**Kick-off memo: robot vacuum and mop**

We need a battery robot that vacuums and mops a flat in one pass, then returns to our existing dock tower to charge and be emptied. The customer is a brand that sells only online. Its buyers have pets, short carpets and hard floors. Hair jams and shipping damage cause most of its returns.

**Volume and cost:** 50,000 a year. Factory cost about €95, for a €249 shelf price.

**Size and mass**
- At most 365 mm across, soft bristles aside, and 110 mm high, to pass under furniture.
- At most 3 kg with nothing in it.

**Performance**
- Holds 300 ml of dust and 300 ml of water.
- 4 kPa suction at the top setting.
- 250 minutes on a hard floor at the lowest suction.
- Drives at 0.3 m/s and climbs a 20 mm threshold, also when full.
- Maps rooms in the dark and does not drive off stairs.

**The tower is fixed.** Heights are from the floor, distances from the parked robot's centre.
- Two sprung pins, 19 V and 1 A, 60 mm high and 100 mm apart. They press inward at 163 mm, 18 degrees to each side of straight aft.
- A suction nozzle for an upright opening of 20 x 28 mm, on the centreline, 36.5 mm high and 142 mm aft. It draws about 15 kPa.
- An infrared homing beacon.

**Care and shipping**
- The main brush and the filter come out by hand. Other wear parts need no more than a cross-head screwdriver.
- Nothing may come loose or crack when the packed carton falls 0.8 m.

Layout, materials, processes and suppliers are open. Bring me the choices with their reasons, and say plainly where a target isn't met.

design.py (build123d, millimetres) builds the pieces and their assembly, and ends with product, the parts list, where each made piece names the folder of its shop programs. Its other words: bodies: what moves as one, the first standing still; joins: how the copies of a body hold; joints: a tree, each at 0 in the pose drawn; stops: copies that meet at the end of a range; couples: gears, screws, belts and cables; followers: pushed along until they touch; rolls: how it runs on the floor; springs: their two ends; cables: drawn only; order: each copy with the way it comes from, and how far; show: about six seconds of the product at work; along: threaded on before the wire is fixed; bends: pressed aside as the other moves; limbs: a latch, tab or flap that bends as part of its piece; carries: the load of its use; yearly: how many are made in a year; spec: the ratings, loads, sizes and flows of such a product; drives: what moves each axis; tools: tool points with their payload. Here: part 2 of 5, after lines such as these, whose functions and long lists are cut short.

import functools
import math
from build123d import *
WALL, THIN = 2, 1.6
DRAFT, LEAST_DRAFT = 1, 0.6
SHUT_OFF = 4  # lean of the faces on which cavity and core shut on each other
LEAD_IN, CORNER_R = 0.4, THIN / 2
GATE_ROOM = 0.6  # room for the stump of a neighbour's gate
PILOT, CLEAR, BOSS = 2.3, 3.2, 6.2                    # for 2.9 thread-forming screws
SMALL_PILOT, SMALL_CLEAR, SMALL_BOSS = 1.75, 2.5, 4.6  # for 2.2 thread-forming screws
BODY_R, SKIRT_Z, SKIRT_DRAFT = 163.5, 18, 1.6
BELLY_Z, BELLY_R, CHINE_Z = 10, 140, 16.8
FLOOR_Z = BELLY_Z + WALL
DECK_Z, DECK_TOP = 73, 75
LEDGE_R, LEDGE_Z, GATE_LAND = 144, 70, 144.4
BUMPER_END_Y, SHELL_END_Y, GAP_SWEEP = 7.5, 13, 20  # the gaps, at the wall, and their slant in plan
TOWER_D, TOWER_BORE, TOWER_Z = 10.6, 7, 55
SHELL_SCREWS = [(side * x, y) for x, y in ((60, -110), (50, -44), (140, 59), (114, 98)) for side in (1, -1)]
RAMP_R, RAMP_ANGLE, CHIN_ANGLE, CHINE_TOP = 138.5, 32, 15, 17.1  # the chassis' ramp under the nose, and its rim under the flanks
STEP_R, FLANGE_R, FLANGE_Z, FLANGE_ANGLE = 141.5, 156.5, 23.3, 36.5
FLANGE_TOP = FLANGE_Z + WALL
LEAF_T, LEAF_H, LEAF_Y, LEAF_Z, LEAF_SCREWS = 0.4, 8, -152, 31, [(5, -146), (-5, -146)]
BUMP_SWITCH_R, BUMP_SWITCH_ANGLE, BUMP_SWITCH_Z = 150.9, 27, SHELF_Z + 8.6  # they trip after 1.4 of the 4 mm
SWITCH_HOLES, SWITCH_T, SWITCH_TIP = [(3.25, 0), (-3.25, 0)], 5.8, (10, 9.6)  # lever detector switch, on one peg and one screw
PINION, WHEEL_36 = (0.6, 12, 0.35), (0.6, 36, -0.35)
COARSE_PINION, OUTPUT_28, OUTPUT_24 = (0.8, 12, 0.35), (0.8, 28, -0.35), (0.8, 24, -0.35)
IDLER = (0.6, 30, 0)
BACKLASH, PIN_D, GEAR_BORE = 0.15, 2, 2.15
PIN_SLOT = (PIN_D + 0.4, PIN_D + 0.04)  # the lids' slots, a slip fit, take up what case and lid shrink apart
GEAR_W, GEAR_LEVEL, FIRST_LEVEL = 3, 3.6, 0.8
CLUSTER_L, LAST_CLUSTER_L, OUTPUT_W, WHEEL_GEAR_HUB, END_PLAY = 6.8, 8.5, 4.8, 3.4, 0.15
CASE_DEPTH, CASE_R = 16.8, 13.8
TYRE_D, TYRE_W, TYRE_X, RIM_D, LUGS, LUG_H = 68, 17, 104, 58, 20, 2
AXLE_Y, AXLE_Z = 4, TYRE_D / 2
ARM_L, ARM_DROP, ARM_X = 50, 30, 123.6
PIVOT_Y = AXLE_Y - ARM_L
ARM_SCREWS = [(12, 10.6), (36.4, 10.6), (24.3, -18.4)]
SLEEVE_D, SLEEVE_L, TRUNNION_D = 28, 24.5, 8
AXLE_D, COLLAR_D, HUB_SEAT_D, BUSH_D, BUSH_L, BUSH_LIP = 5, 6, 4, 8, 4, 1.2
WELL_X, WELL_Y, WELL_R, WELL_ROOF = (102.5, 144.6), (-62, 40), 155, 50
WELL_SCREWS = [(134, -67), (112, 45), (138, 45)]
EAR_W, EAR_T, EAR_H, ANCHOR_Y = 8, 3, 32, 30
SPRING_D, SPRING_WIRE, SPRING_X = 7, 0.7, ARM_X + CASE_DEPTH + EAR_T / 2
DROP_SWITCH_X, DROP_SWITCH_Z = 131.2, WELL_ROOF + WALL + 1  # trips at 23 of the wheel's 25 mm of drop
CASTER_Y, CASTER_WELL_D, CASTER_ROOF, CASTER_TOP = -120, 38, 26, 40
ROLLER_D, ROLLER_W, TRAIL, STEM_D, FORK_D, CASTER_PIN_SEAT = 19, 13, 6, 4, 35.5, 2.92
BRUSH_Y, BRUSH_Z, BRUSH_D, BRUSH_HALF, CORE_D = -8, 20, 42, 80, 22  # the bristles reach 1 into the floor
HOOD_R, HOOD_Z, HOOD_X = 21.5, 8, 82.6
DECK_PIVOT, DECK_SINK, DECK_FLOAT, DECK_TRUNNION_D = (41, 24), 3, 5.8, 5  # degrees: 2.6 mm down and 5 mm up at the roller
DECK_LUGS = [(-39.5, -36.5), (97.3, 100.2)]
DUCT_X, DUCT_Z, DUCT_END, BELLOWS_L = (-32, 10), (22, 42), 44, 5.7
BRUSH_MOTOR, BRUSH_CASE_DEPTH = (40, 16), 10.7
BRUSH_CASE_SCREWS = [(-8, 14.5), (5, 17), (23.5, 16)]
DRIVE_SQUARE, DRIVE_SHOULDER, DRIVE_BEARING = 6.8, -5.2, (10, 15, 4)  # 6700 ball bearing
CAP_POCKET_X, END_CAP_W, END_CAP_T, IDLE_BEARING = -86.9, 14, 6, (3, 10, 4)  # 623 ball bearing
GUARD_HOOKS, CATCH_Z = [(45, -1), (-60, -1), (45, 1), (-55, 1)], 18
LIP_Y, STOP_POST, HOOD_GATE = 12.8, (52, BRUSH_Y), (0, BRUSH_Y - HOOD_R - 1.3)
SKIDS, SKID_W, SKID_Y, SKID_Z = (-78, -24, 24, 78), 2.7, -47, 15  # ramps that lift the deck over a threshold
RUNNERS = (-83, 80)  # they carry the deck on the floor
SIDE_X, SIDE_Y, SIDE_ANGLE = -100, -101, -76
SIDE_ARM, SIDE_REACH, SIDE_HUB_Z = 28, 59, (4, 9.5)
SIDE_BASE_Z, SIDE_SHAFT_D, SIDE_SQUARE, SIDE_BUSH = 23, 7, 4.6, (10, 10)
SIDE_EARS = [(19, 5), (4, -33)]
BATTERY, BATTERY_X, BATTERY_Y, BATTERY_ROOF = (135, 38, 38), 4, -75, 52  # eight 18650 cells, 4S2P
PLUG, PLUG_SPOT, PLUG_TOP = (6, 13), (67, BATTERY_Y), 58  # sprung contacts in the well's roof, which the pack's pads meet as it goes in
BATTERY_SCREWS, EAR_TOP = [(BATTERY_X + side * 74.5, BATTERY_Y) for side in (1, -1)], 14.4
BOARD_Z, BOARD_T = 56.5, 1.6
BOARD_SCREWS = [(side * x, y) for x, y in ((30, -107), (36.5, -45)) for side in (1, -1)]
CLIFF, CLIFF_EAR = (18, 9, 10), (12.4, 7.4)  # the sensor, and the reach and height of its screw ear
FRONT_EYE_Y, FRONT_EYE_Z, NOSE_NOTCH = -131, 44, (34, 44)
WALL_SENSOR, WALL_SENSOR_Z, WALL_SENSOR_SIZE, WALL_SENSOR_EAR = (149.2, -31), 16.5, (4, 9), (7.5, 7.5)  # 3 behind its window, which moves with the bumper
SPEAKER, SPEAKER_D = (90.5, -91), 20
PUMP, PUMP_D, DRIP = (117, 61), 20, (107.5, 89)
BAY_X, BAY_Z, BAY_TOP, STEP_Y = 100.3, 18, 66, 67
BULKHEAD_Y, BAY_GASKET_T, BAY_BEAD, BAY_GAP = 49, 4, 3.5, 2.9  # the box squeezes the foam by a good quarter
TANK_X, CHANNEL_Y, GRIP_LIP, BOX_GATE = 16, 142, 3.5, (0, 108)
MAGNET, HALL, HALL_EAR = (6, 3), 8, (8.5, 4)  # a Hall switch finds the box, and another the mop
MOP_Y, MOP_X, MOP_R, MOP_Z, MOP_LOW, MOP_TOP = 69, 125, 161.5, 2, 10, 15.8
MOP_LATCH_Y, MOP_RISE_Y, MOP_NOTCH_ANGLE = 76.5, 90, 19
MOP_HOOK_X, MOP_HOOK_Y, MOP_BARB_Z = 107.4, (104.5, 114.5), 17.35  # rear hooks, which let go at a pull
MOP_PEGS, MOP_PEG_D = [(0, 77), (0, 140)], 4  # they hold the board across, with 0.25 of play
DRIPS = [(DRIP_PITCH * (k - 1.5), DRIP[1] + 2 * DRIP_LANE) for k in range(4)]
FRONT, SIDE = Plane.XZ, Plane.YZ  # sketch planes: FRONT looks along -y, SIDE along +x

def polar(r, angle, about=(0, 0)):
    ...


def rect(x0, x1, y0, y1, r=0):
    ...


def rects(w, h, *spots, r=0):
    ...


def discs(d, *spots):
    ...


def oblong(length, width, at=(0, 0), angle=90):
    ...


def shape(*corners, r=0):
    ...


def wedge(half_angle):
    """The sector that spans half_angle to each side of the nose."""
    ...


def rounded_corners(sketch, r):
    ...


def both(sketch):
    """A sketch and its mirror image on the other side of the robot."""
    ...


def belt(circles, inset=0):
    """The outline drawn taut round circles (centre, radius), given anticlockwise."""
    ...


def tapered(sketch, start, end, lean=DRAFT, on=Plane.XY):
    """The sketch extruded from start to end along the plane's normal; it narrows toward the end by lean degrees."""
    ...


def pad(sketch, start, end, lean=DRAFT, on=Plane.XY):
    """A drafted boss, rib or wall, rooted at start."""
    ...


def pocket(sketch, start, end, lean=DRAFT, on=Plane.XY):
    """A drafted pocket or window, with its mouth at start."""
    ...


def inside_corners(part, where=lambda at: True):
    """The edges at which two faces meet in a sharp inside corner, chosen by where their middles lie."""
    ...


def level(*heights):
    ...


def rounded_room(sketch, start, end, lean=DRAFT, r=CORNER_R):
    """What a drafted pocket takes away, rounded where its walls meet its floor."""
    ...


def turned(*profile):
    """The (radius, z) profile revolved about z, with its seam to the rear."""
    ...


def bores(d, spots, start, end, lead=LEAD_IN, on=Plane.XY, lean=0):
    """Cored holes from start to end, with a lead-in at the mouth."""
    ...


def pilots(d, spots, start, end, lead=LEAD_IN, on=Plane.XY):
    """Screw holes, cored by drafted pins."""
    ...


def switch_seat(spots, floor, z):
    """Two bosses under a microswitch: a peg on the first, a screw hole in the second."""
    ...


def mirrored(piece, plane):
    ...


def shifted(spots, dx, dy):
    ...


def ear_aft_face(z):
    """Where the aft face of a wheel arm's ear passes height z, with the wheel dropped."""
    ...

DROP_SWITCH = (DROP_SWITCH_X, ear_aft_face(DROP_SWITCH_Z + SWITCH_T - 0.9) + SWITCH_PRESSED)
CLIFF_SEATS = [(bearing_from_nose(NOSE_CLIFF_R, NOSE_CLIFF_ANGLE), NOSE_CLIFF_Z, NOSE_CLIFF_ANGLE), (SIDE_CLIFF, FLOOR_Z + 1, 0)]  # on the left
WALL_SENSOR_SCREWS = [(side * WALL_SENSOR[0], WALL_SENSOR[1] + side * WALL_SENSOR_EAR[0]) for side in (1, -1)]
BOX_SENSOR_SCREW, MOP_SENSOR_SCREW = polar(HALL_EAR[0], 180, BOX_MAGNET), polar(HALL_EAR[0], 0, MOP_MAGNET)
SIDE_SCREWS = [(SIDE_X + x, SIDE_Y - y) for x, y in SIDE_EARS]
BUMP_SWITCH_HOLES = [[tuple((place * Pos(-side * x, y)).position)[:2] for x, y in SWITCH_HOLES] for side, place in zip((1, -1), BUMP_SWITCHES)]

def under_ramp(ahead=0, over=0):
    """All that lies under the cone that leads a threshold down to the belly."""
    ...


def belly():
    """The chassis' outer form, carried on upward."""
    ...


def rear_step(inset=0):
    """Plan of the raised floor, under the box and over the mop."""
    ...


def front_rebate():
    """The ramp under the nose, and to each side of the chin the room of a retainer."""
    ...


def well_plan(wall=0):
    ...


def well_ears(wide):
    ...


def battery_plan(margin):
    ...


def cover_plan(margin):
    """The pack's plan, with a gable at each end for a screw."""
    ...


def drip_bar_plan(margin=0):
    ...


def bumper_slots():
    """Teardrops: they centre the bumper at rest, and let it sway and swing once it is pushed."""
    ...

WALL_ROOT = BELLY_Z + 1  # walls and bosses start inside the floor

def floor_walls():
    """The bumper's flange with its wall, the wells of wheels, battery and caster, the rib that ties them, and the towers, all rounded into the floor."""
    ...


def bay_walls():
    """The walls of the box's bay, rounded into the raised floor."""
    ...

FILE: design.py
def make_chassis():
    root, raised = WALL_ROOT, BAY_Z - WALL
    well_screws = WELL_SCREWS + [(-x, y) for x, y in WELL_SCREWS]
    wall_top = WALL_SENSOR_Z + WALL_SENSOR_EAR[1]
    socket = lambda size, margin, spot, angle=0: both(Location(spot, angle) * rects(size[0] + 2 * margin, size[1] + 2 * margin))
    caster, front_eye = (0, CASTER_Y), (0, FRONT_EYE_Y)
    with BuildPart() as p:
        # the dish, with a raised floor at the rear
        add(turned((0, BELLY_Z), (BELLY_R, BELLY_Z), (BODY_R - 0.2, CHINE_Z), (BODY_R - 0.25, SKIRT_Z), (0, SKIRT_Z)))
        pocket(rect(-200, 200, -200, SHELL_END_Y) - discs(2 * (BODY_R - 2.7)), SKIRT_Z, BELLY_Z)
        pocket(rect(-200, 200, -200, SHELL_END_Y - 7), SKIRT_Z, CHINE_TOP, 0)
        room = turned((0, FLOOR_Z), (BELLY_R - 0.4, FLOOR_Z), (BODY_R - 5, SKIRT_Z - 0.5), (BODY_R - 4.95, SKIRT_Z + 1), (0, SKIRT_Z + 1))
        add(room - tapered(rear_step(WALL), BELLY_Z, SKIRT_Z + 2), mode=Mode.SUBTRACT)
        add(floor_walls())
        # the hollow chin, and the front wall's notches for the eye and the leads
        hollow = tapered((discs(2 * BODY_R) - discs(2 * STEP_R + 1.4)) & wedge(CHIN_ANGLE - 0.9), FLANGE_TOP + 1, BELLY_Z, LEAST_DRAFT)
        add(hollow - under_ramp(over=2.4), mode=Mode.SUBTRACT)
        pocket(rect(-13, 13, -150, -130), LEDGE_Z, FRONT_EYE_Z)
        pocket(both(rect(*NOSE_NOTCH, -150, -125)), LEDGE_Z, LEDGE_Z - 8)
        # the battery's well, and the bosses on it and on the caster's
        pad(battery_plan(0.9 + WALL), root, BATTERY_ROOF + WALL, LEAST_DRAFT)
        pad(discs(BOSS, *BATTERY_SCREWS), EAR_TOP + WALL, SIDE_BASE_Z - 0.4)
        pad(discs(2 * STEM_D + 0.4, caster), CASTER_ROOF + WALL, CASTER_TOP)
        pad(discs(SMALL_BOSS + 0.4, front_eye), CASTER_ROOF + WALL, FRONT_EYE_Z, LEAST_DRAFT)
        # walls of the box's bay, slots and foot rib of the bulkhead, tongues behind the bumper's ends
        add(bay_walls())
        fillet(inside_corners(p.part, lambda at: level(FLOOR_Z)(at) and abs(at.X) < 1 and at.Y > BULKHEAD_Y), CORNER_R)
        pad(both(rect(BAY_X + 0.3, BAY_X + 2.7, BULKHEAD_Y - 5, BULKHEAD_Y - 0.1)), root, 45, LEAST_DRAFT)
        pad(rect(-BAY_X - 1, BAY_X + 1, BULKHEAD_Y - 1.7, BULKHEAD_Y - 0.1), root, FLOOR_Z + 2.5)
        pad(both(rect(155.6, 158, -4, SHELL_END_Y - 3.4)), root, 68, LEAST_DRAFT)
        # bosses
        pad(both(well_ears(BOSS) - well_plan(1)), root, AXLE_Z, LEAST_DRAFT)
        pad(discs(SMALL_BOSS + 0.3, *SIDE_SCREWS), root, SIDE_BASE_Z)
        pad(discs(SIDE_BUSH[0] + 3.6, (SIDE_X, SIDE_Y)), root, SIDE_BASE_Z - 0.4)
        pad(discs(SMALL_BOSS + 0.3, *LEAF_SCREWS), root, LEAF_Z, LEAST_DRAFT)
        for holes in BUMP_SWITCH_HOLES:
            switch_seat(holes, FLANGE_TOP, BUMP_SWITCH_Z)
        # sockets of sensors, speaker and pump; lugs of the brush deck; drip nozzle
        for spot, z, angle in CLIFF_SEATS:
            pad(socket(CLIFF, THIN + 0.2, spot, angle) + both(discs(SMALL_BOSS + 0.4, polar(CLIFF_EAR[0], angle, spot))), root, z + CLIFF_EAR[1], LEAST_DRAFT)
        pad(socket(WALL_SENSOR_SIZE, THIN + 0.1, WALL_SENSOR) + rects(5, 5.4, *WALL_SENSOR_SCREWS), root, wall_top)
        pad(discs(SPEAKER_D + 2 * THIN + 0.2, SPEAKER), root, FLOOR_Z + 6)
        pad(discs(PUMP_D + 2 * THIN + 0.6, PUMP), root, BAY_Z + 10)
        lug_top = DECK_PIVOT[1] + DECK_TRUNNION_D / 2 + 0.1
        pad(Sketch() + [rect(x0, x1 + (x1 > 0), DECK_PIVOT[0] - 6, BULKHEAD_Y - 0.1) for x0, x1 in DECK_LUGS], root, lug_top, LEAST_DRAFT)
        pad(discs(3.8, DRIP), BAY_Z, BAY_Z + 7)
        pad(discs(SMALL_BOSS + 0.2, MOP_SENSOR_SCREW), BAY_Z, BAY_Z + HALL_EAR[1])
        add(belly(), mode=Mode.INTERSECT)
        # hollows that open downward
        add(rounded_room(rear_step(), BELLY_Z, raised), mode=Mode.SUBTRACT)
        add(front_rebate(), mode=Mode.SUBTRACT)
        add(rounded_room(battery_plan(0.9), BELLY_Z, BATTERY_ROOF, LEAST_DRAFT), mode=Mode.SUBTRACT)
        pocket(cover_plan(1.1) + rect(BATTERY_X - 5, BATTERY_X + 5, BATTERY_Y - BATTERY[1] / 2 - 1.1 - GATE_ROOM, BATTERY_Y), BELLY_Z, EAR_TOP)  # with room for the cover's gate
        add(rounded_room(discs(CASTER_WELL_D, caster), BELLY_Z, CASTER_ROOF), mode=Mode.SUBTRACT)
        pocket(discs(TOWER_BORE, *SHELL_SCREWS), BELLY_Z, TOWER_Z - 2.5, LEAST_DRAFT)
        pocket(discs(4.6, *BOARD_SCREWS), BELLY_Z, BOARD_Z - 11, LEAST_DRAFT)
        pocket(discs(PUMP_D - 0.4, PUMP), BELLY_Z, raised)
        # under the raised floor: the rim that locates the drip bar, open at its gate, and the mop's pegs
        pad(drip_bar_plan(1.3) - drip_bar_plan(0.1) - rect(-4, 4, DRIPS[0][1], 200), raised, raised - 1, 0)
        pad(discs(MOP_PEG_D, *MOP_PEGS), raised, raised - 3, 0)
        pad(discs(MOP_PEG_D, *MOP_PEGS), raised - 3, raised - 5.5, 15)
        # openings and seats, formed from above
        pocket(both(rounded_corners(well_plan(), CORNER_R + 0.3)), AXLE_Z, 0, LEAST_DRAFT)
        pocket(rect(CAP_POCKET_X - 3, WELL_X[0] - 3.4, BRUSH_Y - 29, BRUSH_Y + 28.5, 2) + rect(HOOD_X - 1.5, WELL_X[0] - 3.4, BRUSH_Y, BRUSH_Y + 38, 2)
               + [rect(x - 2.2, x + 2.2, SKID_Y - 1.6, BRUSH_Y) for x in SKIDS], FLOOR_Z, 0)
        for spot, z, angle in CLIFF_SEATS:
            x, y = polar(CLIFF_EAR[0], angle, spot)
            pocket(socket(CLIFF, 0.2, spot, angle), z + CLIFF_EAR[1], z, LEAST_DRAFT)
            pocket(socket(CLIFF, -1.5, spot, angle), z, 0)
            pilots(SMALL_PILOT, [(x, y), (-x, y)], z + CLIFF_EAR[1], z + 1, 0.2)
        pocket(socket(WALL_SENSOR_SIZE, 0.2, WALL_SENSOR), wall_top, WALL_SENSOR_Z, LEAST_DRAFT)
        pocket(discs(SPEAKER_D + 0.2, SPEAKER), FLOOR_Z + 6, FLOOR_Z + 1, LEAST_DRAFT)
        pocket(discs(2, SPEAKER, *(polar(5, 60 * k, SPEAKER) for k in range(6))), FLOOR_Z + 1, 0)
        pocket(discs(PUMP_D + 0.3, PUMP), BAY_Z + 10, BAY_Z, LEAST_DRAFT)
        pocket(rects(PLUG[0] + 0.1, PLUG[1] + 0.1, PLUG_SPOT), BATTERY_ROOF + WALL, BATTERY_ROOF, 0)
        pocket(bumper_slots(), FLANGE_TOP, FLANGE_Z, 0)
        pocket(rect(BOX_GATE[0] - 4.5, BOX_GATE[0] + 4.5, BOX_GATE[1] - 4.5, 200), BAY_Z, BAY_Z - GATE_ROOM, 45)  # the box's gate runs in this groove
        # slots of the mop's latches, and of its rear hooks, whose barbs lie on the chamfer
        hook_slots = lambda grow: both(rect(MOP_HOOK_X - 2.6 - grow, MOP_HOOK_X + 0.35 + grow, MOP_HOOK_Y[0] - grow, MOP_HOOK_Y[1] + grow))
        pocket(both(rect(MOP_X - 3.2, MOP_X + 0.1, MOP_LATCH_Y - 3.4, MOP_LATCH_Y + 3.4)) + hook_slots(0), BAY_Z, raised, 0)
        pocket(hook_slots(1.4) & both(rect(MOP_HOOK_X - 3.2, 200, 0, 200)), BAY_Z, BAY_Z - 1.4, 45)
        # saddles of the wheel arms and of the brush deck
        for side in (1, -1):
            pocket(discs(SLEEVE_D + 0.4, (PIVOT_Y, AXLE_Z)), side * (WELL_X[0] - 3), side * (WELL_X[0] + 1), 0, SIDE)
            pocket(discs(TRUNNION_D + 0.3, (PIVOT_Y, AXLE_Z)), side * (WELL_X[1] - 1), side * (WELL_X[1] + 3), 0, SIDE)
        notch = DECK_TRUNNION_D + 0.3
        for x0, x1 in DECK_LUGS:
            pocket(oblong(2 * notch, notch, (DECK_PIVOT[0], DECK_PIVOT[1] + notch / 2)), x0 - 1, x1 + 0.1, 0, SIDE)
        # holes
        bores(CLEAR, SHELL_SCREWS, TOWER_Z, TOWER_Z - 2.5, 0)
        pilots(PILOT, BOARD_SCREWS, BOARD_Z, BOARD_Z - 9)
        pilots(PILOT, well_screws, AXLE_Z, SKIRT_Z - 2)
        pilots(PILOT, BATTERY_SCREWS, EAR_TOP, SIDE_BASE_Z)
        pilots(SMALL_PILOT, SIDE_SCREWS, SIDE_BASE_Z, FLOOR_Z + 1)
        pilots(SMALL_PILOT, LEAF_SCREWS, LEAF_Z, LEAF_Z - 12)
        pilots(SMALL_PILOT, WALL_SENSOR_SCREWS, wall_top, wall_top - 8, 0.2)
        pilots(SMALL_PILOT, [MOP_SENSOR_SCREW], BAY_Z + HALL_EAR[1], raised, 0.2)
        pilots(SMALL_PILOT, [front_eye], FRONT_EYE_Z, CASTER_ROOF + WALL + 1)
        bores(STEM_D + 0.15, [caster], CASTER_ROOF, CASTER_TOP)
        bores(SIDE_BUSH[0] - 0.06, [(SIDE_X, SIDE_Y)], SIDE_BASE_Z - 0.4, SIDE_BASE_Z - 0.4 - SIDE_BUSH[1])
        pocket(discs(SIDE_SHAFT_D + 1, (SIDE_X, SIDE_Y)), SIDE_BASE_Z - SIDE_BUSH[1], BELLY_Z)
        bores(1.6, [DRIP], BAY_Z + 7, raised, 0)
        # roots of the wheel wells on the belly's slope, the rear towers, the sockets of pump and cliff sensors, and the side drive's bosses
        fillet(inside_corners(p.part, lambda at: abs(abs(at.X) - WELL_X[1] - WALL) < 0.5 and 0 < at.Y < WELL_Y[1] / 2), CORNER_R)
        fillet(inside_corners(p.part, lambda at: level(BAY_Z)(at) and abs(at.X) > BAY_X + 5 and at.Y > DRIP[1] + 5), CORNER_R)
        fillet(inside_corners(p.part, lambda at: level(FLOOR_Z, BAY_Z)(at) and 1 < math.dist((at.X, at.Y), PUMP) - PUMP_D / 2 < 2), CORNER_R)
        cliff_socket = lambda at: abs(at.X) > WELL_X[0] and abs(at.Y - CLIFF_SEATS[1][0][1] + 3) < 4
        side_boss = lambda at: any(math.dist((at.X, at.Y), screw) < SMALL_BOSS for screw in SIDE_SCREWS)
        fillet(inside_corners(p.part, lambda at: level(FLOOR_Z)(at) and (cliff_socket(at) or side_boss(at))), CORNER_R)
    return p.part


def make_battery_cover():
    """A tray: ribs along its edges run into its two full-width ends.."""
    with BuildPart() as p:
        pad(cover_plan(0.8), BELLY_Z, EAR_TOP)
        pocket(rects(BATTERY[0] + 0.8, BATTERY[1] - 3, (BATTERY_X, BATTERY_Y), r=1), EAR_TOP, FLOOR_Z)
        pad(rects(BATTERY[0] + 2, 1.2, *((BATTERY_X, BATTERY_Y + y) for y in (-9.5, 9.5))), FLOOR_Z, FLOOR_Z + 1)
        pocket(discs(6.2, *BATTERY_SCREWS), BELLY_Z, EAR_TOP - THIN)
        bores(CLEAR, BATTERY_SCREWS, EAR_TOP - THIN, EAR_TOP, 0)
    return p.part


# ---------------------------------------------------------------- gears, shared by the wheels and both brushes

@functools.cache
def teeth(gear):
    """Involute spur teeth, the first one on +x."""
    module, count, shift = gear
    pitch, pressure = module * count / 2, math.radians(20)
    base, tip, root = pitch * math.cos(pressure), pitch + module * (1 + shift), pitch - module * (1.25 - shift)
    involute = lambda a: math.tan(a) - a
    half = lambda r: math.degrees((math.pi / 2 + 2 * shift * math.tan(pressure) - BACKLASH / 2) / count + involute(pressure) - involute(math.acos(min(base / r, 1))))
    start = base if base > root + 0.15 else root
    middle = start + 0.4 * (tip - start)
    with BuildLine() as tooth:
        for side in (-1, 1):
            ThreePointArc(*(polar(r, side * half(r)) for r in (start, middle, tip)))
            if start > root:
                Line(polar(root, side * half(root)), polar(start, side * half(start)))
        Line(polar(tip, -half(tip)), polar(tip, half(tip)))
        Line(polar(root, half(root)), polar(root, 360 / count - half(root)))
    face = Face(Wire([edge.rotate(Axis.Z, 360 * k / count) for k in range(count) for edge in tooth.edges()]))
    return face if face.normal_at().Z > 0 else -face


def centre_distance(a, b):
    """With the profile shifts, so that every mesh keeps its backlash and its tip clearance."""
    return a[0] * ((a[1] + b[1]) / 2 + a[2] + b[2])


def meet(a, ra, b, rb):
    """The point ra from a and rb from b, to the right of the way from a to b."""
    d = math.dist(a, b)
    return polar(ra, math.degrees(math.atan2(b[1] - a[1], b[0] - a[0]) - math.acos((ra * ra + d * d - rb * rb) / (2 * ra * d))), a)


def in_mesh(centres, stages, last=0):
    """The angle of each shaft, motor first, at which the stages (driver, driven) mesh."""
    angles = [last]
    for (driver, driven), a, b in list(zip(stages, centres, centres[1:]))[::-1]:
        line = math.degrees(math.atan2(a[1] - b[1], a[0] - b[0]))
        angles.insert(0, line + 180 - (180 - (line - angles[0]) * driven[1]) / driver[1])
    return angles


def across(a, b, r):
    """Two points r to each side of a, square to the way from a to b."""
    line = math.degrees(math.atan2(b[1] - a[1], b[0] - a[0]))
    return [polar(r, line + side * 90, a) for side in (1, -1)]


FINE, COARSE = centre_distance(PINION, WHEEL_36), centre_distance(COARSE_PINION, OUTPUT_28)
FOUR_STAGES = [(PINION, WHEEL_36)] * 3 + [(COARSE_PINION, OUTPUT_28)]  # 63:1
BRUSH_STAGES = [(PINION, IDLER), (IDLER, WHEEL_36), (COARSE_PINION, OUTPUT_24)]  # 6:1
LEVELS = [FIRST_LEVEL + k * GEAR_LEVEL for k in range(4)]
CLUSTER_ENDS = [LEVELS[0] + CLUSTER_L, LEVELS[1] + CLUSTER_L, LEVELS[2] + LAST_CLUSTER_L]

ARM_MIDDLE = (24.3, 0)
ARM_SHAFTS = [(0, 0), meet((0, 0), FINE, ARM_MIDDLE, FINE), ARM_MIDDLE, meet(ARM_MIDDLE, FINE, (ARM_L, 0), COARSE), (ARM_L, 0)]
ARM_HULL = list(zip([ARM_SHAFTS[k] for k in (0, 1, 3, 4)], (13.2, CASE_R, CASE_R, 14.4)))
WHEEL_MOTOR_SCREWS = across(*ARM_SHAFTS[:2], 8.5)  # 370 motor: two M3 at 17

SIDE_PIN = polar(COARSE, -60)
SIDE_SHAFTS = [polar(FINE, 120, SIDE_PIN), SIDE_PIN, polar(FINE, -170, SIDE_PIN), SIDE_PIN, (0, 0)]
SIDE_HULL = [((0, 0), 14.4), (SIDE_SHAFTS[2], CASE_R), (SIDE_PIN, CASE_R)]
SIDE_MOTOR_SCREWS = across(*SIDE_SHAFTS[:2], 8.5)  # 310 motor: two M2 at 17
SIDE_TOP = SIDE_BASE_Z + THIN + CASE_DEPTH

BRUSH_PIN = polar(centre_distance(COARSE_PINION, OUTPUT_24), 8)
BRUSH_SHAFTS = [BRUSH_MOTOR, meet(BRUSH_PIN, centre_distance(IDLER, WHEEL_36), BRUSH_MOTOR, centre_distance(PINION, IDLER)), BRUSH_PIN, (0, 0)]
BRUSH_HULL = [((0, 0), 12.8), (BRUSH_PIN, CASE_R), (BRUSH_SHAFTS[1], 12.2), (BRUSH_MOTOR, 13.6), (BRUSH_CASE_SCREWS[0], 3.4)]
BRUSH_MOTOR_SCREWS = across(*BRUSH_SHAFTS[:2], 8)  # 385 motor: two M2.5 at 16
BRUSH_GEAR_Z, STUB_BUSH_Z, BEARING_BOSS = 0.3, BRUSH_CASE_DEPTH - THIN, DRIVE_BEARING[1] + 2 * THIN
STUB_END = STUB_BUSH_Z + BUSH_L - 0.5
BRUSH_LEVEL = BRUSH_GEAR_Z + LAST_CLUSTER_L - GEAR_W
PIN_L, LAST_PIN_L, LONG_PIN_L, PIN_FEET = 12, 16, 20, (-0.65, 1.8, 3.35)


def make_pinion(shaft=2):
    with BuildPart() as p:
        extrude(teeth(PINION), GEAR_W + 0.6)
        bores(shaft - 0.08, [(0, 0)], 0, GEAR_W + 0.6, 0.3)
    return p.part


def make_brush_pinion():
    return make_pinion(2.3)


def make_cluster_gear(pinion=PINION, length=CLUSTER_L):
    with BuildPart() as p:
        extrude(teeth(WHEEL_36), GEAR_W)
        pocket(discs(17) - discs(11.4), GEAR_W, GEAR_W - 1.2, 3)
        pad(teeth(pinion), GEAR_W, length, 0)
        bores(GEAR_BORE, [(0, 0)], length, 0, 0.3)
    return p.part


def make_last_cluster_gear():
    return make_cluster_gear(COARSE_PINION, LAST_CLUSTER_L)


def make_idler():
    with BuildPart() as p:
        extrude(teeth(IDLER), GEAR_W)
        pocket(discs(13) - discs(5.6), GEAR_W, GEAR_W - 1.2, 3)
        bores(GEAR_BORE, [(0, 0)], GEAR_W, 0, 0.3)
    return p.part


def make_wheel_gear():
    with BuildPart() as p:
        extrude(teeth(OUTPUT_28), OUTPUT_W)
        pocket(discs(16.4) - discs(10.4), OUTPUT_W, WALL, 3)
        pocket(discs(12), OUTPUT_W, WHEEL_GEAR_HUB, 0)
        bores(COLLAR_D - 0.1, [(0, 0)], 0, WHEEL_GEAR_HUB)
    return p.part


def make_side_shaft():
    """Output gear of the side brush, with its shaft and square."""
    shoulder = SIDE_TOP - LEVELS[3] - SIDE_HUB_Z[1] - 0.2
    with BuildPart() as p:
        extrude(teeth(OUTPUT_28), OUTPUT_W)
        pocket(discs(16.4) - discs(10.4), OUTPUT_W, WALL, 3)
        pad(discs(10), OUTPUT_W, CASE_DEPTH - LEVELS[3] - 0.05)
        pad(discs(SIDE_SHAFT_D + 0.05), OUTPUT_W, shoulder, 0.5)
        pad(rects(SIDE_SQUARE, SIDE_SQUARE), shoulder, shoulder + 3.2, 0)
        pocket(discs(4), 0, shoulder - 5.5)
        pilots(SMALL_PILOT, [(0, 0)], shoulder + 3.2, shoulder - 4, 0.3)
    return p.part


def make_brush_gear():
    """Output gear of the main brush: a stub that runs in the lid's bush, a collar and a journal for the ball bearing, and a square with a tapered nose."""
    with BuildPart() as p:
        pad(teeth(OUTPUT_24), BRUSH_GEAR_Z, BRUSH_GEAR_Z + OUTPUT_W, 0)
        pocket(discs(13.6) - discs(7), BRUSH_GEAR_Z + OUTPUT_W, BRUSH_GEAR_Z + WALL + 0.4, 3)
        pad(discs(AXLE_D + 0.9), BRUSH_GEAR_Z + OUTPUT_W, STUB_BUSH_Z - END_PLAY, LEAST_DRAFT)
        pad(discs(AXLE_D - 0.12), STUB_BUSH_Z - END_PLAY, STUB_END - 0.6, 0)
        pad(discs(AXLE_D - 0.12), STUB_END - 0.6, STUB_END, 30)
        pad(discs(DRIVE_BEARING[0] + 1.4), BRUSH_GEAR_Z, 0, 0)
        pad(discs(DRIVE_BEARING[0] + 0.04), 0, -2.9, 0)
        pad(discs(DRIVE_BEARING[0] - 0.05), -2.9, DRIVE_SHOULDER, 3)
        pad(rects(DRIVE_SQUARE, DRIVE_SQUARE, r=CORNER_R), DRIVE_SHOULDER, DRIVE_SHOULDER - 3.6, LEAST_DRAFT)
        pad(rects(DRIVE_SQUARE - 0.1, DRIVE_SQUARE - 0.1, r=CORNER_R), DRIVE_SHOULDER - 3.6, DRIVE_SHOULDER - 5, 15)
        pocket(discs(4), DRIVE_SHOULDER - 5, 2.9)
        pocket(discs(2.4), STUB_END, 2.9 + WALL)
    return p.part


def gear_tub(hull, depth, pins, motor, motor_boss, screws, clear, from_rim=False):
    """Adds a gear case: floor under z = 0, wall, a spacer boss and a seat for each pin, and the motor's holes."""
    if from_rim:
        pad(belt(hull), depth, -THIN, LEAST_DRAFT)
    else:
        pad(belt(hull, -0.2), -THIN, depth, LEAST_DRAFT)
    add(rounded_room(belt(hull, THIN), depth, 0, LEAST_DRAFT), mode=Mode.SUBTRACT)
    for spot, shoulder, foot in pins:
        pad(discs(4.8, spot), 0, shoulder)
        bores(PIN_D, [spot], shoulder, foot - 0.05, 0.3 if shoulder - foot > 2 else 0.15)
        if foot > 1:
            pocket(discs(2.2, spot), -THIN, foot - 1)
    bores(motor_boss + 0.1, [motor], -THIN, 0, 0.3)
    bores(clear, screws, -THIN, 0, 0)


def gear_lid(sketch, depth, pins):
    """Adds a case's lid, with the pins' other bosses. The first pin's round seat places the lid; the others lie in slots that point at it."""
    first = pins[0][0]
    pad(sketch, depth, depth + THIN)
    for spot, shoulder, tip in pins:
        pad(discs(4.8, spot), depth, shoulder)
        if tip > depth + THIN:
            pad(discs(4.8, spot), depth + THIN, tip + 1.1)
        if spot == first:
            bores(PIN_D, [spot], shoulder, tip + 0.05, 0.3)
        else:
            line = math.degrees(math.atan2(spot[1] - first[1], spot[0] - first[0]))
            pocket(oblong(*PIN_SLOT, spot, line), shoulder, tip + 0.05, 0)
            pocket(oblong(*(size + 0.6 for size in PIN_SLOT), spot, line), shoulder, shoulder + 0.4, 45)
        if tip < depth - 1:
            pocket(discs(2.2, spot), depth + THIN, tip + 1)


# ---------------------------------------------------------------- wheel modules; z is outward, x runs along the arm

SLEEVE_SHOULDER = WELL_X[0] + 0.3 - ARM_X
LID_FACE = CASE_DEPTH + THIN
LID_BUSH_Z = LEVELS[3] + WHEEL_GEAR_HUB + 0.4


@functools.cache
def make_left_gear_case():
    with BuildPart() as p:
        gear_tub(ARM_HULL, CASE_DEPTH, [(s, z - END_PLAY, foot) for s, z, foot in zip(ARM_SHAFTS[1:4], LEVELS, PIN_FEET)], (0, 0), 6.4, WHEEL_MOTOR_SCREWS, CLEAR)
        pocket(discs(5.7, *WHEEL_MOTOR_SCREWS), CORNER_R, 0, 0)  # flat seats for the heads of the motor's screws
        pad(discs(SMALL_BOSS + 0.3, *ARM_SCREWS), 0, CASE_DEPTH, LEAST_DRAFT)
        pilots(SMALL_PILOT, ARM_SCREWS, CASE_DEPTH, CASE_DEPTH - 9)
        pocket(discs(1.9, *ARM_SCREWS), -THIN, CASE_DEPTH - 10.2, LEAST_DRAFT)
        # the sleeve round the motor is the arm's inner journal
        sleeve = tapered(discs(SLEEVE_D + 1.9), -THIN, SLEEVE_SHOULDER, 0.7) + tapered(discs(SLEEVE_D + 0.1), SLEEVE_SHOULDER, -SLEEVE_L)
        add(sleeve - rounded_room(discs(25.1), -SLEEVE_L, -THIN, LEAST_DRAFT, 0.6))
        # each bush is shut in between a lip and the axle's collar
        pad(discs(BUSH_D + 3.6, (ARM_L, 0)), -THIN, -BUSH_L - BUSH_LIP)
        bores(BUSH_D - 0.01, [(ARM_L, 0)], 0, -BUSH_L, lean=LEAST_DRAFT)
        bores(AXLE_D + 0.6, [(ARM_L, 0)], -BUSH_L, -BUSH_L - BUSH_LIP, 0)
    return p.part


@functools.cache
def make_left_gear_lid():
    shoulder, ear = WELL_X[1] - 0.3 - ARM_X, oblong(EAR_H + EAR_W, EAR_W, (0, EAR_H / 2))
    with BuildPart() as p:
        gear_lid(belt(ARM_HULL) + ear, CASE_DEPTH,
                 [(s, z + END_PLAY, foot + length) for s, z, foot, length in zip(ARM_SHAFTS[1:4], CLUSTER_ENDS, PIN_FEET, (PIN_L, PIN_L, LAST_PIN_L))])
        # the ear, with the eye for the spring's hook
        pad(ear, CASE_DEPTH, CASE_DEPTH + EAR_T)
        bores(2.2, [(1, EAR_H)], CASE_DEPTH + EAR_T, CASE_DEPTH, 0.3)
        pad(discs(TRUNNION_D + 2.4), LID_FACE, shoulder)
        pad(discs(TRUNNION_D), shoulder, shoulder + 2.3, 0)
        pocket(discs(4.6), CASE_DEPTH, shoulder + 0.7)
        pad(discs(BUSH_D + 3.6, (ARM_L, 0)), LID_FACE, LID_BUSH_Z + BUSH_L + BUSH_LIP)
        pad(discs(BUSH_D + 3.6, (ARM_L, 0)), CASE_DEPTH, LID_BUSH_Z)
        bores(BUSH_D - 0.01, [(ARM_L, 0)], LID_BUSH_Z, LID_BUSH_Z + BUSH_L, lean=LEAST_DRAFT)
        bores(SMALL_CLEAR, ARM_SCREWS, CASE_DEPTH, LID_FACE, 0)
    return p.part


def make_right_gear_case():
    return mirrored(make_left_gear_case(), Plane.XZ)


def make_right_gear_lid():
    return mirrored(make_left_gear_lid(), Plane.XZ)


HUB_L = 12.6
AXLE_END, AXLE_SHOULDER, AXLE_TOP = TYRE_X - ARM_X + THIN, TYRE_X - ARM_X + HUB_L, LID_BUSH_Z + BUSH_L - 0.4
COLLAR_Z = (END_PLAY, LID_BUSH_Z - END_PLAY)
AXLE_PROFILE = [(0, AXLE_END), (HUB_SEAT_D / 2 - 0.4, AXLE_END), (HUB_SEAT_D / 2, AXLE_END + 0.6), (HUB_SEAT_D / 2, AXLE_SHOULDER), (AXLE_D / 2 - 0.02, AXLE_SHOULDER + 0.3),
                (AXLE_D / 2 - 0.02, COLLAR_Z[0]), (COLLAR_D / 2, COLLAR_Z[0]), (COLLAR_D / 2, COLLAR_Z[1]), (AXLE_D / 2 - 0.02, COLLAR_Z[1]),
                (AXLE_D / 2 - 0.02, AXLE_TOP - 0.4), (AXLE_D / 2 - 0.4, AXLE_TOP), (0, AXLE_TOP)]


def make_axle():
    """Knurled under the wheel and under the gear."""
    return turned(*AXLE_PROFILE)


def rim():
    """A rim with ten keys that turn the tyre, and a flange that the tyre ends on."""
    keyed = discs(RIM_D) + [rects(RIM_D + 2, 2.4).rotate(Axis.Z, 36 * k + 12) for k in range(5)]
    return tapered(keyed, 0, TYRE_W, LEAST_DRAFT) + tapered(discs(RIM_D + 2.6), 0, 1.2, LEAST_DRAFT)


def make_wheel():
    with BuildPart() as p:
        add(rim())
        pocket(discs(RIM_D - 2 * THIN - 0.4), TYRE_W, WALL, LEAST_DRAFT)
        pad(discs(HUB_SEAT_D + 5), WALL, HUB_L)
        pad(Sketch() + [rects(RIM_D - 2, 1.3).rotate(Axis.Z, 60 * k) for k in range(3)], WALL, 9)
        fillet(inside_corners(p.part, lambda at: at.Z < 8 and math.hypot(at.X, at.Y) < RIM_D / 2 - 1), WALL / 4)
        pocket(discs(HUB_SEAT_D + 0.2), HUB_L, HUB_L - 3)
        bores(HUB_SEAT_D - 0.06, [(0, 0)], HUB_L - 3, THIN, 0.05)
    return p.part


def make_tyre():
    """Two rows of lugs, half a pitch apart. It is moulded onto the wheel, and so runs at the size that is drawn."""
    middle, pitch = TYRE_W / 2, 360 / LUGS
    lug = lambda at: shape(polar(TYRE_D / 2 - LUG_H - 1, at - 0.36 * pitch), polar(TYRE_D / 2 + 1, at - 0.25 * pitch), polar(TYRE_D / 2 + 1, at + 0.25 * pitch), polar(TYRE_D / 2 - LUG_H - 1, at + 0.36 * pitch))
    with BuildPart() as p:
        for end, phase in ((0, 0), (TYRE_W, 0.5)):
            pad((discs(TYRE_D - 2 * LUG_H) + [lug(pitch * (k + phase)) for k in range(LUGS)]) & discs(TYRE_D), middle, end, LEAST_DRAFT)
        add(rim(), mode=Mode.SUBTRACT)
    return p.part


@functools.cache
def make_left_wheel_housing():
    top, hood = WELL_ROOF + WALL, TYRE_D / 2 + 1.9
    arch = lambda r: tapered(discs(2 * r, (AXLE_Y, AXLE_Z)), 90, 130, 0, SIDE)
    spring_z, switch_holes = AXLE_Z + EAR_H, shifted(SWITCH_HOLES, *DROP_SWITCH)
    with BuildPart() as p:
        pad(well_plan(WALL), AXLE_Z, top, LEAST_DRAFT)
        add(tapered(rect(WELL_X[0] - WALL, TYRE_X + TYRE_W + 3.3, -40, WELL_Y[1] + WALL), AXLE_Z, DECK_Z, LEAST_DRAFT) & arch(hood + WALL))
        pocket(well_plan(), AXLE_Z, WELL_ROOF, LEAST_DRAFT)
        add(tapered(rect(WELL_X[0], TYRE_X + TYRE_W + 1.3, -40, WELL_Y[1]), AXLE_Z, DECK_Z, LEAST_DRAFT) & arch(hood), mode=Mode.SUBTRACT)
        fillet(inside_corners(p.part), CORNER_R)
        pad(well_ears(BOSS + 0.6) - well_plan(1), AXLE_Z, AXLE_Z + WALL)
        pocket(discs(SLEEVE_D + 0.4, (PIVOT_Y, AXLE_Z)), WELL_X[0] - 3, WELL_X[0] + 1, 0, SIDE)
        pocket(discs(TRUNNION_D + 0.3, (PIVOT_Y, AXLE_Z)), WELL_X[1] - 1, WELL_X[1] + 3, 0, SIDE)
        # the ends of this slot stop the arm's ear
        pocket(rect(SPRING_X - EAR_T / 2 - 0.6, SPRING_X + EAR_T / 2 + 0.6, PIVOT_Y - EAR_W / 2, ear_aft_face(top)), top, WELL_ROOF - CORNER_R, 0)
        # the spring's anchor: a fin over the rear wall, with a notch for the hook
        pad(rect(SPRING_X - 1.3, SPRING_X + 1.3, ANCHOR_Y, WELL_Y[1] + 1.5), top, spring_z + 3.5, LEAST_DRAFT)
        pocket(rects(6, 1.8, (SPRING_X, ANCHOR_Y + 3.9)), spring_z + 3.5, spring_z - SPRING_WIRE / 2)
        pad(discs(4.4, switch_holes[1]), WELL_ROOF, WELL_ROOF - 1.4)
        switch_seat(switch_holes, top, DROP_SWITCH_Z)
        bores(CLEAR, WELL_SCREWS, AXLE_Z, AXLE_Z + WALL, 0)
    return p.part


def make_right_wheel_housing():
    return mirrored(make_left_wheel_housing(), Plane.YZ)


SPRING_FROM = PIVOT_Y + EAR_W / 2
SPRING_FITTED = ANCHOR_Y - SPRING_FROM + 0.1

def make_wheel_spring():
    """It pulls with 7.5 N, and with 3.8 N once the wheel has dropped: so little that the weight holds the arm on its stop up to the rated 0.3 N m.
    Drawn from the ear to the anchor, without its hooks"""
    with BuildPart() as p:
        extrude(discs(SPRING_D) - discs(SPRING_D - 2 * SPRING_WIRE), SPRING_FITTED)
    return p.part


# ---------------------------------------------------------------- caster

FORK_Z, CHEEK_X = ROLLER_D + 1.8, ROLLER_W / 2 + 0.3
SKIRT_FOOT, CHEEK_FOOT = 11.5, 3
STEM_GROOVE, GROOVE_D, GROOVE_W, GRIP_CORD = CASTER_TOP + 0.05, 3.2, 1, 0.7
STEM_PROFILE = [(0, FORK_Z - 1.2), (3.2, FORK_Z - 1.2), (3.5, FORK_Z - 0.9), (3.5, FORK_Z), (STEM_D / 2, FORK_Z), (STEM_D / 2, STEM_GROOVE + 2.6), (STEM_D / 2 - 0.4, STEM_GROOVE + 3), (0, STEM_GROOVE + 3)]


def make_caster_fork():
    """Its cheeks are ramps, which lift the robot's nose until the roller can mount a threshold."""
    ramp = shape((-15, SKIRT_FOOT), (1, CHEEK_FOOT), (10, CHEEK_FOOT), (14.5, SKIRT_FOOT - 2), (14.5, SKIRT_FOOT))
    with BuildPart() as p:
        pad(discs(FORK_D), SKIRT_FOOT, FORK_Z + WALL)
        fillet(p.edges().group_by(Axis.Z)[-1], 2)
        pad(discs(STEM_D + 5), FORK_Z + WALL, CASTER_ROOF)
        pocket(discs(FORK_D - 2 * THIN) - both(rect(CHEEK_X, CHEEK_X + 2.2, -30, 30)), SKIRT_FOOT, FORK_Z, LEAST_DRAFT)
        fillet(inside_corners(p.part), CORNER_R)
        add(tapered(both(rect(CHEEK_X, CHEEK_X + 2.2, -14.2, 14.2)), SKIRT_FOOT, CHEEK_FOOT, LEAST_DRAFT) & tapered(ramp, -20, 20, 0, SIDE))
        bores(STEM_D - 0.08, [(0, 0)], FORK_Z, CASTER_ROOF, 0.3)
        pocket(discs(CASTER_PIN_SEAT, (TRAIL, ROLLER_D / 2)), -FORK_D, FORK_D, 0, SIDE)
    return p.part


def make_caster_roller():
    half, r = ROLLER_W / 2, ROLLER_D / 2
    with BuildPart() as p:
        with BuildSketch(SIDE):
            with BuildLine():
                ThreePointArc((r - 2.2, -half), (r, 0), (r - 2.2, half))
                Polyline((r - 2.2, half), (0, half), (0, -half), (r - 2.2, -half))
            make_face()
        revolve(axis=Axis.Z)
        for side in (1, -1):
            pocket(discs(ROLLER_D - 7) - discs(6.4), side * half, side * 1, 2)
        bores(3.15, [(0, 0)], half, -half, 0.3)
    return p.part


def make_caster_stem():
    """Its O-ring springs out over the socket and keeps the caster in; a pull takes it out for cleaning."""
    with BuildPart() as p:
        add(turned(*STEM_PROFILE))
        pocket(discs(STEM_D + 1) - discs(GROOVE_D), STEM_GROOVE, STEM_GROOVE + GROOVE_W, 0)
    return p.part


# ---------------------------------------------------------------- main brush

def hood_section(r):
    flare = (BRUSH_Z - HOOD_Z) * math.tan(math.radians(1.5))
    with BuildSketch() as s:
        with BuildLine():
            left, right = polar(r, 178.5, (BRUSH_Y, BRUSH_Z)), polar(r, 1.5, (BRUSH_Y, BRUSH_Z))
            ThreePointArc(right, (BRUSH_Y, BRUSH_Z + r), left)
            Polyline(left, (BRUSH_Y - r - flare, HOOD_Z), (BRUSH_Y + r + flare, HOOD_Z), right)
        make_face()
    return s.sketch


def duct_plan(end=DUCT_END):
    return rect(DUCT_X[0] - WALL - 0.4, DUCT_X[1] + WALL + 0.4, BRUSH_Y, end)


def duct_outside():
    return tapered(duct_plan(), DUCT_Z[0] - WALL, DUCT_Z[1] + WALL)


def under_duct():
    """The core's pad under the duct; its sides lean, and so do those of the duct's neck."""
    return tapered(duct_plan(), DUCT_Z[0] - WALL, 0, -SHUT_OFF)


def duct_inside():
    return tapered(rect(*DUCT_X, *DUCT_Z, 2), -DUCT_END, -BRUSH_Y, LEAST_DRAFT, FRONT)


def hood_room():
    room = tapered(hood_section(HOOD_R), -90, 90, 0, SIDE) & tapered(rect(-HOOD_X + THIN - 0.2, HOOD_X - THIN + 0.2, -60, 60), HOOD_Z, 50, LEAST_DRAFT)
    room = room.fillet(CORNER_R, [edge for edge in room.edges() if abs((edge @ 0.5).X) > BRUSH_HALF and (edge @ 0.5).Z > HOOD_Z + 1])
    return room - tapered(rect(HOOD_X - 4.6, 90, -60, 60), 50, BRUSH_Z + 11.6, LEAST_DRAFT)  # a pad for the gear case's screws


def catch(x, side, near, far, half=4):
    """Plan of a guard catch, from near to far off the hood's outer face."""
    face = HOOD_R + WALL + 0.3
    return rect(x - half, x + half, BRUSH_Y + side * (face + near), BRUSH_Y + side * (face + far))


CAP_TOP = BRUSH_Z + END_CAP_W / 2
REST_TAB = (-10, 10, BRUSH_Y - 32, BRUSH_Y - HOOD_R - 1)  # it lands on the chassis when the deck has sunk
REST_Z = DECK_PIVOT[1] + (FLOOR_Z - DECK_PIVOT[1]) / math.cos(math.radians(DECK_SINK)) + (DECK_PIVOT[0] - REST_TAB[2]) * math.tan(math.radians(DECK_SINK))


def make_brush_housing():
    screws = shifted(BRUSH_CASE_SCREWS[:2], BRUSH_Y, BRUSH_Z)
    with BuildPart() as p:
        pad(hood_section(HOOD_R + WALL), -HOOD_X - 1, HOOD_X, 0, SIDE)
        add(tapered(rect(-HOOD_X - 0.4, HOOD_X + 5, -60, 60), HOOD_Z, 50, LEAST_DRAFT), mode=Mode.INTERSECT)
        pad(rect(CAP_POCKET_X - THIN, -HOOD_X + 1, BRUSH_Y - END_CAP_W / 2 - 2.1, BRUSH_Y + END_CAP_W / 2 + 2.1), HOOD_Z, CAP_TOP + WALL, LEAST_DRAFT)
        add(duct_outside())
        add(tapered(rect(-60, 60, BRUSH_Y, BRUSH_Y + HOOD_R + WALL + 0.7), DUCT_Z[0] - WALL, HOOD_Z) & under_duct())
        # catches of the guard; their tops slope at 45 degrees, so that it pulls off by hand
        for x, side in GUARD_HOOKS:
            at = lambda off: BRUSH_Y + side * (HOOD_R + WALL + 0.3 + off)
            slope = tapered(shape((at(-1), HOOD_Z), (at(1.2), HOOD_Z), (at(1.2), CATCH_Z - 0.9), (at(-1), CATCH_Z + 1.3)), x - 5, x + 5, 0, SIDE)
            add(tapered(catch(x, side, -1.2, 1.2), HOOD_Z, CATCH_Z + 2) & slope)
        pad(rect(*REST_TAB), REST_Z, REST_Z + WALL)
        add(hood_room(), mode=Mode.SUBTRACT)
        pocket(rect(CAP_POCKET_X, -BRUSH_HALF + 2, BRUSH_Y - END_CAP_W / 2 - 0.3, BRUSH_Y + END_CAP_W / 2 + 0.3), HOOD_Z, CAP_TOP, LEAST_DRAFT)
        add(duct_inside(), mode=Mode.SUBTRACT)
        pad(discs(DECK_TRUNNION_D + 0.8, DECK_PIVOT), DUCT_X[0] - 1, DECK_LUGS[0][1] + 0.2, 0, SIDE)
        pad(discs(DECK_TRUNNION_D, DECK_PIVOT), DECK_LUGS[0][1] + 0.2, DECK_LUGS[0][0], 0, SIDE)
        pocket(discs(DECK_TRUNNION_D - 2.6, DECK_PIVOT), DECK_LUGS[0][0], DUCT_X[0] - WALL, DRAFT, SIDE)
        bores(BEARING_BOSS + 0.1, [(BRUSH_Y, BRUSH_Z)], HOOD_X, HOOD_X - 3, 0.3, SIDE)
        pilots(SMALL_PILOT, screws, HOOD_X, HOOD_X - 5, 0.3, SIDE)
    return p.part


def guard_catches(near, far, half):
    return Sketch() + [catch(x, side, near, far, half) for x, side in GUARD_HOOKS]


def guard_hook_span():
    """A hook and the window under its barb widen downward, since the core's pin shuts on the cavity there."""
    return tapered(guard_catches(-0.5, 4, 4.3), HOOD_Z - WALL, CATCH_Z + 2.6, SHUT_OFF)


def guard_windows():
    """Under the barbs."""
    return guard_hook_span() & tapered(guard_catches(-2, 1.4, 6), HOOD_Z - WALL, CATCH_Z + 0.1)


GUARD_HALF = HOOD_R + 6
SKID_ROOT = BRUSH_Y - GUARD_HALF + 2
SKID_SECTION = [(SKID_ROOT - 1.6, HOOD_Z - WALL), (SKID_Y, SKID_Z), (SKID_Y, SKID_Z + 1), (SKID_Y + 3, SKID_Z + 1), (SKID_ROOT, HOOD_Z), (SKID_ROOT, HOOD_Z - WALL)]
RUNNER_SECTION = [(BRUSH_Y + side * y, z) for side, y, z in ((-1, GUARD_HALF - 2.5, HOOD_Z - WALL), (-1, 3, 0), (1, 3, 0), (1, GUARD_HALF - 2.5, HOOD_Z - WALL))]


def skids():
    return tapered(rects(SKID_W, 30, *((x, SKID_ROOT) for x in SKIDS)), HOOD_Z - WALL, SKID_Z + 2, LEAST_DRAFT) & tapered(shape(*SKID_SECTION), -90, 90, 0, SIDE)


def make_brush_guard():
    low, half = HOOD_Z - WALL, GUARD_HALF
    with BuildPart() as p:
        pad(rect(CAP_POCKET_X - THIN, HOOD_X - 0.2, BRUSH_Y - half, BRUSH_Y + half, 2), HOOD_Z, low)
        chamfer(p.edges().group_by(Axis.Z)[0], 0.9)
        pocket(rect(-BRUSH_HALF + 0.5, BRUSH_HALF - 2, BRUSH_Y - 17.5, BRUSH_Y + 17.5, 2), HOOD_Z, low, 10)
        add(tapered(guard_catches(-1, 2.7, 6), HOOD_Z, CATCH_Z + 2.6) & guard_hook_span())
        for x, side in GUARD_HOOKS:
            at = lambda off: BRUSH_Y + side * (HOOD_R + WALL + 0.3 + off)
            pocket(shape((at(0), CATCH_Z), (at(1.6), CATCH_Z + 3), (at(0), CATCH_Z + 3)), x - 4, x + 4, 0, SIDE)
        add(guard_windows(), mode=Mode.SUBTRACT)
        add(skids())
        add(tapered(rects(WALL, 2 * half, *((x, BRUSH_Y) for x in RUNNERS)), low, 0) & tapered(shape(*RUNNER_SECTION), -90, 90, 0, SIDE))
        pocket(discs(3.2, HOOD_GATE), HOOD_Z, HOOD_Z - GATE_ROOM)  # room for the housing's gate
        pocket(rects(LIP_L + 0.4, 3.2, (0, LIP_Y)), HOOD_Z, HOOD_Z - 0.9, 0)
        pocket(rects(LIP_L + 0.4, 1.2, (0, LIP_Y)), HOOD_Z, low, 0)
    return p.part


LIP_L = 150
LIP_HALF = [(0.5, 0.5), (0.6, HOOD_Z - WALL - 1.2), (0.95, HOOD_Z - WALL), (0.6, HOOD_Z - WALL), (0.6, HOOD_Z - 0.9), (1.5, HOOD_Z - 0.9), (1.5, HOOD_Z)]  # blade, barb, neck, head
LIP_SECTION = LIP_HALF + [(-y, z) for y, z in LIP_HALF[::-1]]


def make_guard_lip():
    with BuildPart() as p:
        extrude(shape(*LIP_SECTION), LIP_L / 2, both=True)
    return p.part


PLUG_NOSE, ROLLER_ANGLE = 1, 45
CORE_L = BRUSH_HALF + HOOD_X - THIN + DRIVE_SHOULDER - 0.2 - PLUG_NOSE  # 0.2 of end play at the gear's shoulder
CORE_BORE, BULGE = CORE_D - 3.6, (6.3, 3.5)
BLADE_L, BLADE_R = CORE_L - 0.5, BRUSH_Z - 0.2  # the blades clear a hard floor, and beat a carpet
STRIP_FOOT = [(9.55, 0.75), (9.55, 2.05), (7.65, 2.05), (7.65, -2.05), (9.55, -2.05), (9.55, -0.75)]  # of blades and bristles, for the core's T-slots


def four(sketch):
    return Sketch() + [sketch.rotate(Axis.Z, 90 * k) for k in range(4)]


def core_section():
    bore = discs(CORE_BORE) - four(rect(BULGE[0], CORE_D, -BULGE[1], BULGE[1]))
    return discs(CORE_D) - bore - four(rect(7.7, 9.5, -2, 2) + rect(9, CORE_D, -0.8, 0.8))


def make_roller_core():
    with BuildPart() as p:
        extrude(core_section(), CORE_L)
    return p.part


def make_roller_blade():
    with BuildPart() as p:
        extrude(shape(*STRIP_FOOT, (BLADE_R, -0.5), (BLADE_R, 0.5)), BLADE_L)
    return p.part


def make_bristle_row():
    """Nylon bristles, welded into a T-shaped back that slides into the core; the plugs shut it in."""
    with BuildPart() as p:
        extrude(shape(*STRIP_FOOT, (CORE_D / 2, -0.75), polar(BRUSH_D / 2, -4), polar(BRUSH_D / 2, 4), (CORE_D / 2, 0.75)), BLADE_L)
    return p.part


def plug_shank():
    """Its four fins lie between the core's bulges, and turn it."""
    fins = four(rects(CORE_D, (BULGE[0] - BULGE[1]) * math.sqrt(2) - 0.1).rotate(Axis.Z, 45))
    return (discs(2 * BULGE[0]) + fins) & discs(CORE_BORE)


def make_drive_plug():
    """The play of its square socket lets the roller tilt off."""
    with BuildPart() as p:
        pad(discs(CORE_D), 0, THIN)
        pad(plug_shank(), THIN, 9.6, 0.7)
        pad(discs(DRIVE_BEARING[0] + 2.8), 0, -PLUG_NOSE)
        add(rounded_room(rects(DRIVE_SQUARE + 0.5, DRIVE_SQUARE + 0.5, r=CORNER_R + 0.2), -PLUG_NOSE, 7.6, LEAST_DRAFT), mode=Mode.SUBTRACT)
    return p.part


def make_idle_plug():
    with BuildPart() as p:
        pad(discs(CORE_D), 0, THIN)
        pad(plug_shank(), THIN, 9.6, 0.7)
        pocket(discs(9.6) - discs(6.4), 9.6, THIN)
        bores(2.92, [(0, 0)], 0, 7.5, 0.3)
    return p.part


def make_end_cap():
    """Holds the 623 bearing; its origin is on the roller's axis, at the face toward the roller."""
    half, foot = END_CAP_W / 2, HOOD_Z - BRUSH_Z
    with BuildPart() as p:
        pad(rect(-half, half, foot, half, 1), 0, END_CAP_T, LEAST_DRAFT)
        pocket(rect(-half + THIN, half - THIN, foot + THIN, -6.8), 0, END_CAP_T - THIN)
        _, outside, wide = IDLE_BEARING
        bores(outside - 0.01, [(0, 0)], 0, wide, lean=LEAST_DRAFT)
        pocket(discs(7), wide, wide + 0.8)
    return p.part


def make_brush_gear_case():
    with BuildPart() as p:
        gear_tub(BRUSH_HULL, BRUSH_CASE_DEPTH, [(BRUSH_SHAFTS[1], BRUSH_LEVEL - END_PLAY, PIN_FEET[0]), (BRUSH_PIN, BRUSH_GEAR_Z - END_PLAY, PIN_FEET[0])],
                 BRUSH_MOTOR, 10, BRUSH_MOTOR_SCREWS, 2.7)
        pad(discs(SMALL_BOSS + 0.5, *BRUSH_CASE_SCREWS) + rects(SMALL_BOSS + 0.5, 3.1, *shifted(BRUSH_CASE_SCREWS[1:2], 0, 1.55)), 0, BRUSH_CASE_DEPTH, LEAST_DRAFT)
        pilots(SMALL_CLEAR + 0.1, BRUSH_CASE_SCREWS[:2], BRUSH_CASE_DEPTH, -THIN, 0)
        pilots(SMALL_PILOT, BRUSH_CASE_SCREWS[2:], BRUSH_CASE_DEPTH, 0.5)
        # the sealed bearing is shut in between a lip and the gear's collar
        _, outside, wide = DRIVE_BEARING
        pad(discs(BEARING_BOSS), -THIN, -wide - 1, LEAST_DRAFT)
        bores(outside - 0.01, [(0, 0)], 0, -wide, 0.3, lean=LEAST_DRAFT)
        bores(outside - 1.4, [(0, 0)], -wide, -wide - 1, 0)
    return p.part


def make_brush_gear_lid():
    pivot, face = (DECK_PIVOT[0] - BRUSH_Y, DECK_PIVOT[1] - BRUSH_Z), BRUSH_CASE_DEPTH + THIN
    shoulder = DECK_LUGS[1][0] - 0.1 - HOOD_X - THIN
    with BuildPart() as p:
        gear_lid(belt([*BRUSH_HULL[:3], (pivot, 4.4), *BRUSH_HULL[3:]]), BRUSH_CASE_DEPTH,
                 [(s, BRUSH_LEVEL + GEAR_W + END_PLAY, PIN_FEET[0] + PIN_L) for s in (BRUSH_PIN, BRUSH_SHAFTS[1])])
        pad(discs(BUSH_D + 2 * THIN), BRUSH_CASE_DEPTH, STUB_BUSH_Z)
        pad(discs(BUSH_D + 2 * THIN), face, STUB_BUSH_Z + BUSH_L + BUSH_LIP)
        bores(BUSH_D - 0.01, [(0, 0)], STUB_BUSH_Z, STUB_BUSH_Z + BUSH_L, lean=LEAST_DRAFT)
        pad(discs(DECK_TRUNNION_D + 2, pivot), face, shoulder)
        pad(discs(DECK_TRUNNION_D, pivot), shoulder, shoulder + 2.7, 0)
        pocket(discs(2.2, pivot), BRUSH_CASE_DEPTH, shoulder + 1.2)
        bores(SMALL_CLEAR, BRUSH_CASE_SCREWS, BRUSH_CASE_DEPTH, face, 0)
    return p.part


DUCT_MIDDLE = (sum(DUCT_X) / 2, sum(DUCT_Z) / 2)


def make_bellows():
    """Built on FRONT about the duct's mouth: a spigot in the duct, and a flared, feathered lip, which the suction keeps on the bulkhead as the deck floats."""
    mouth = lambda grow, z: Pos(0, 0, z) * rects(DUCT_X[1] - DUCT_X[0] + 2 * grow, DUCT_Z[1] - DUCT_Z[0] + 2 * grow, r=2 + grow)
    with BuildPart() as p:
        loft([mouth(0.15, 3), mouth(0.25, 0)], ruled=True)
        loft([mouth(1, 0), mouth(3.8, -BELLOWS_L)], ruled=True)
        loft([mouth(-0.9, 3), mouth(-0.8, -0.3), mouth(3.4, -BELLOWS_L)], ruled=True, mode=Mode.SUBTRACT)
    return p.part


# ---------------------------------------------------------------- side brush; the case's z points down

def side_ears(d):
    hub = (sum(c[0] for c, _ in SIDE_HULL) / 3, sum(c[1] for c, _ in SIDE_HULL) / 3)
    return Sketch() + [belt([(ear, d / 2), (hub, d / 2 + 4)]) for ear in SIDE_EARS]


def make_side_gear_case():
    with BuildPart() as p:
        pad(side_ears(6), CASE_DEPTH, CASE_DEPTH - THIN)
        gear_tub(SIDE_HULL, CASE_DEPTH, [(s, z - END_PLAY, foot) for s, z, foot in zip(SIDE_SHAFTS[1:3], LEVELS, PIN_FEET)], SIDE_SHAFTS[0], 6.4, SIDE_MOTOR_SCREWS, 2.2, True)
        bores(SMALL_CLEAR, SIDE_EARS, CASE_DEPTH - THIN, CASE_DEPTH, 0)
    return p.part


def make_side_gear_base():
    with BuildPart() as p:
        gear_lid(belt(SIDE_HULL) + side_ears(6), CASE_DEPTH,
                 [(SIDE_PIN, CLUSTER_ENDS[2] + END_PLAY, PIN_FEET[0] + LONG_PIN_L), (SIDE_SHAFTS[2], CLUSTER_ENDS[1] + END_PLAY, PIN_FEET[1] + PIN_L)])
        bores(SIDE_SHAFT_D + 0.9, [(0, 0)], CASE_DEPTH, LID_FACE, 0.3)
        bores(SMALL_CLEAR, SIDE_EARS, CASE_DEPTH, LID_FACE, 0)
    return p.part


TUFT_ROOT, TUFT_W, TUFT_H = 17, 3.2, 2.3


def three(sketch):
    return Sketch() + [sketch.rotate(Axis.Z, 120 * k) for k in range(3)]


def tuft_channels():
    return tapered(three(rect(TUFT_ROOT - 5, SIDE_ARM + 1, -TUFT_W / 2, TUFT_W / 2)), SIDE_HUB_Z[0], SIDE_HUB_Z[0] + TUFT_H, 0)


def make_side_brush():
    """The square socket takes the torque; the screw only keeps the hub up, and the thread that it forms in the shaft locks it."""
    low, high = SIDE_HUB_Z
    with BuildPart() as p:
        pad(discs(20), low, high, 12)
        pad(three(rect(0, SIDE_ARM, -2.8, 2.8)), low, low + 3.7)
        pocket(discs(16.4) - discs(8.8), low, high - THIN, 3)
        add(tuft_channels(), mode=Mode.SUBTRACT)
        pocket(rects(SIDE_SQUARE + 0.1, SIDE_SQUARE + 0.1), high, high - 3, 0)
        pocket(discs(4.8), low, low + 1.2)
        bores(SMALL_CLEAR, [(0, 0)], low, high - 3, 0)
    return p.part
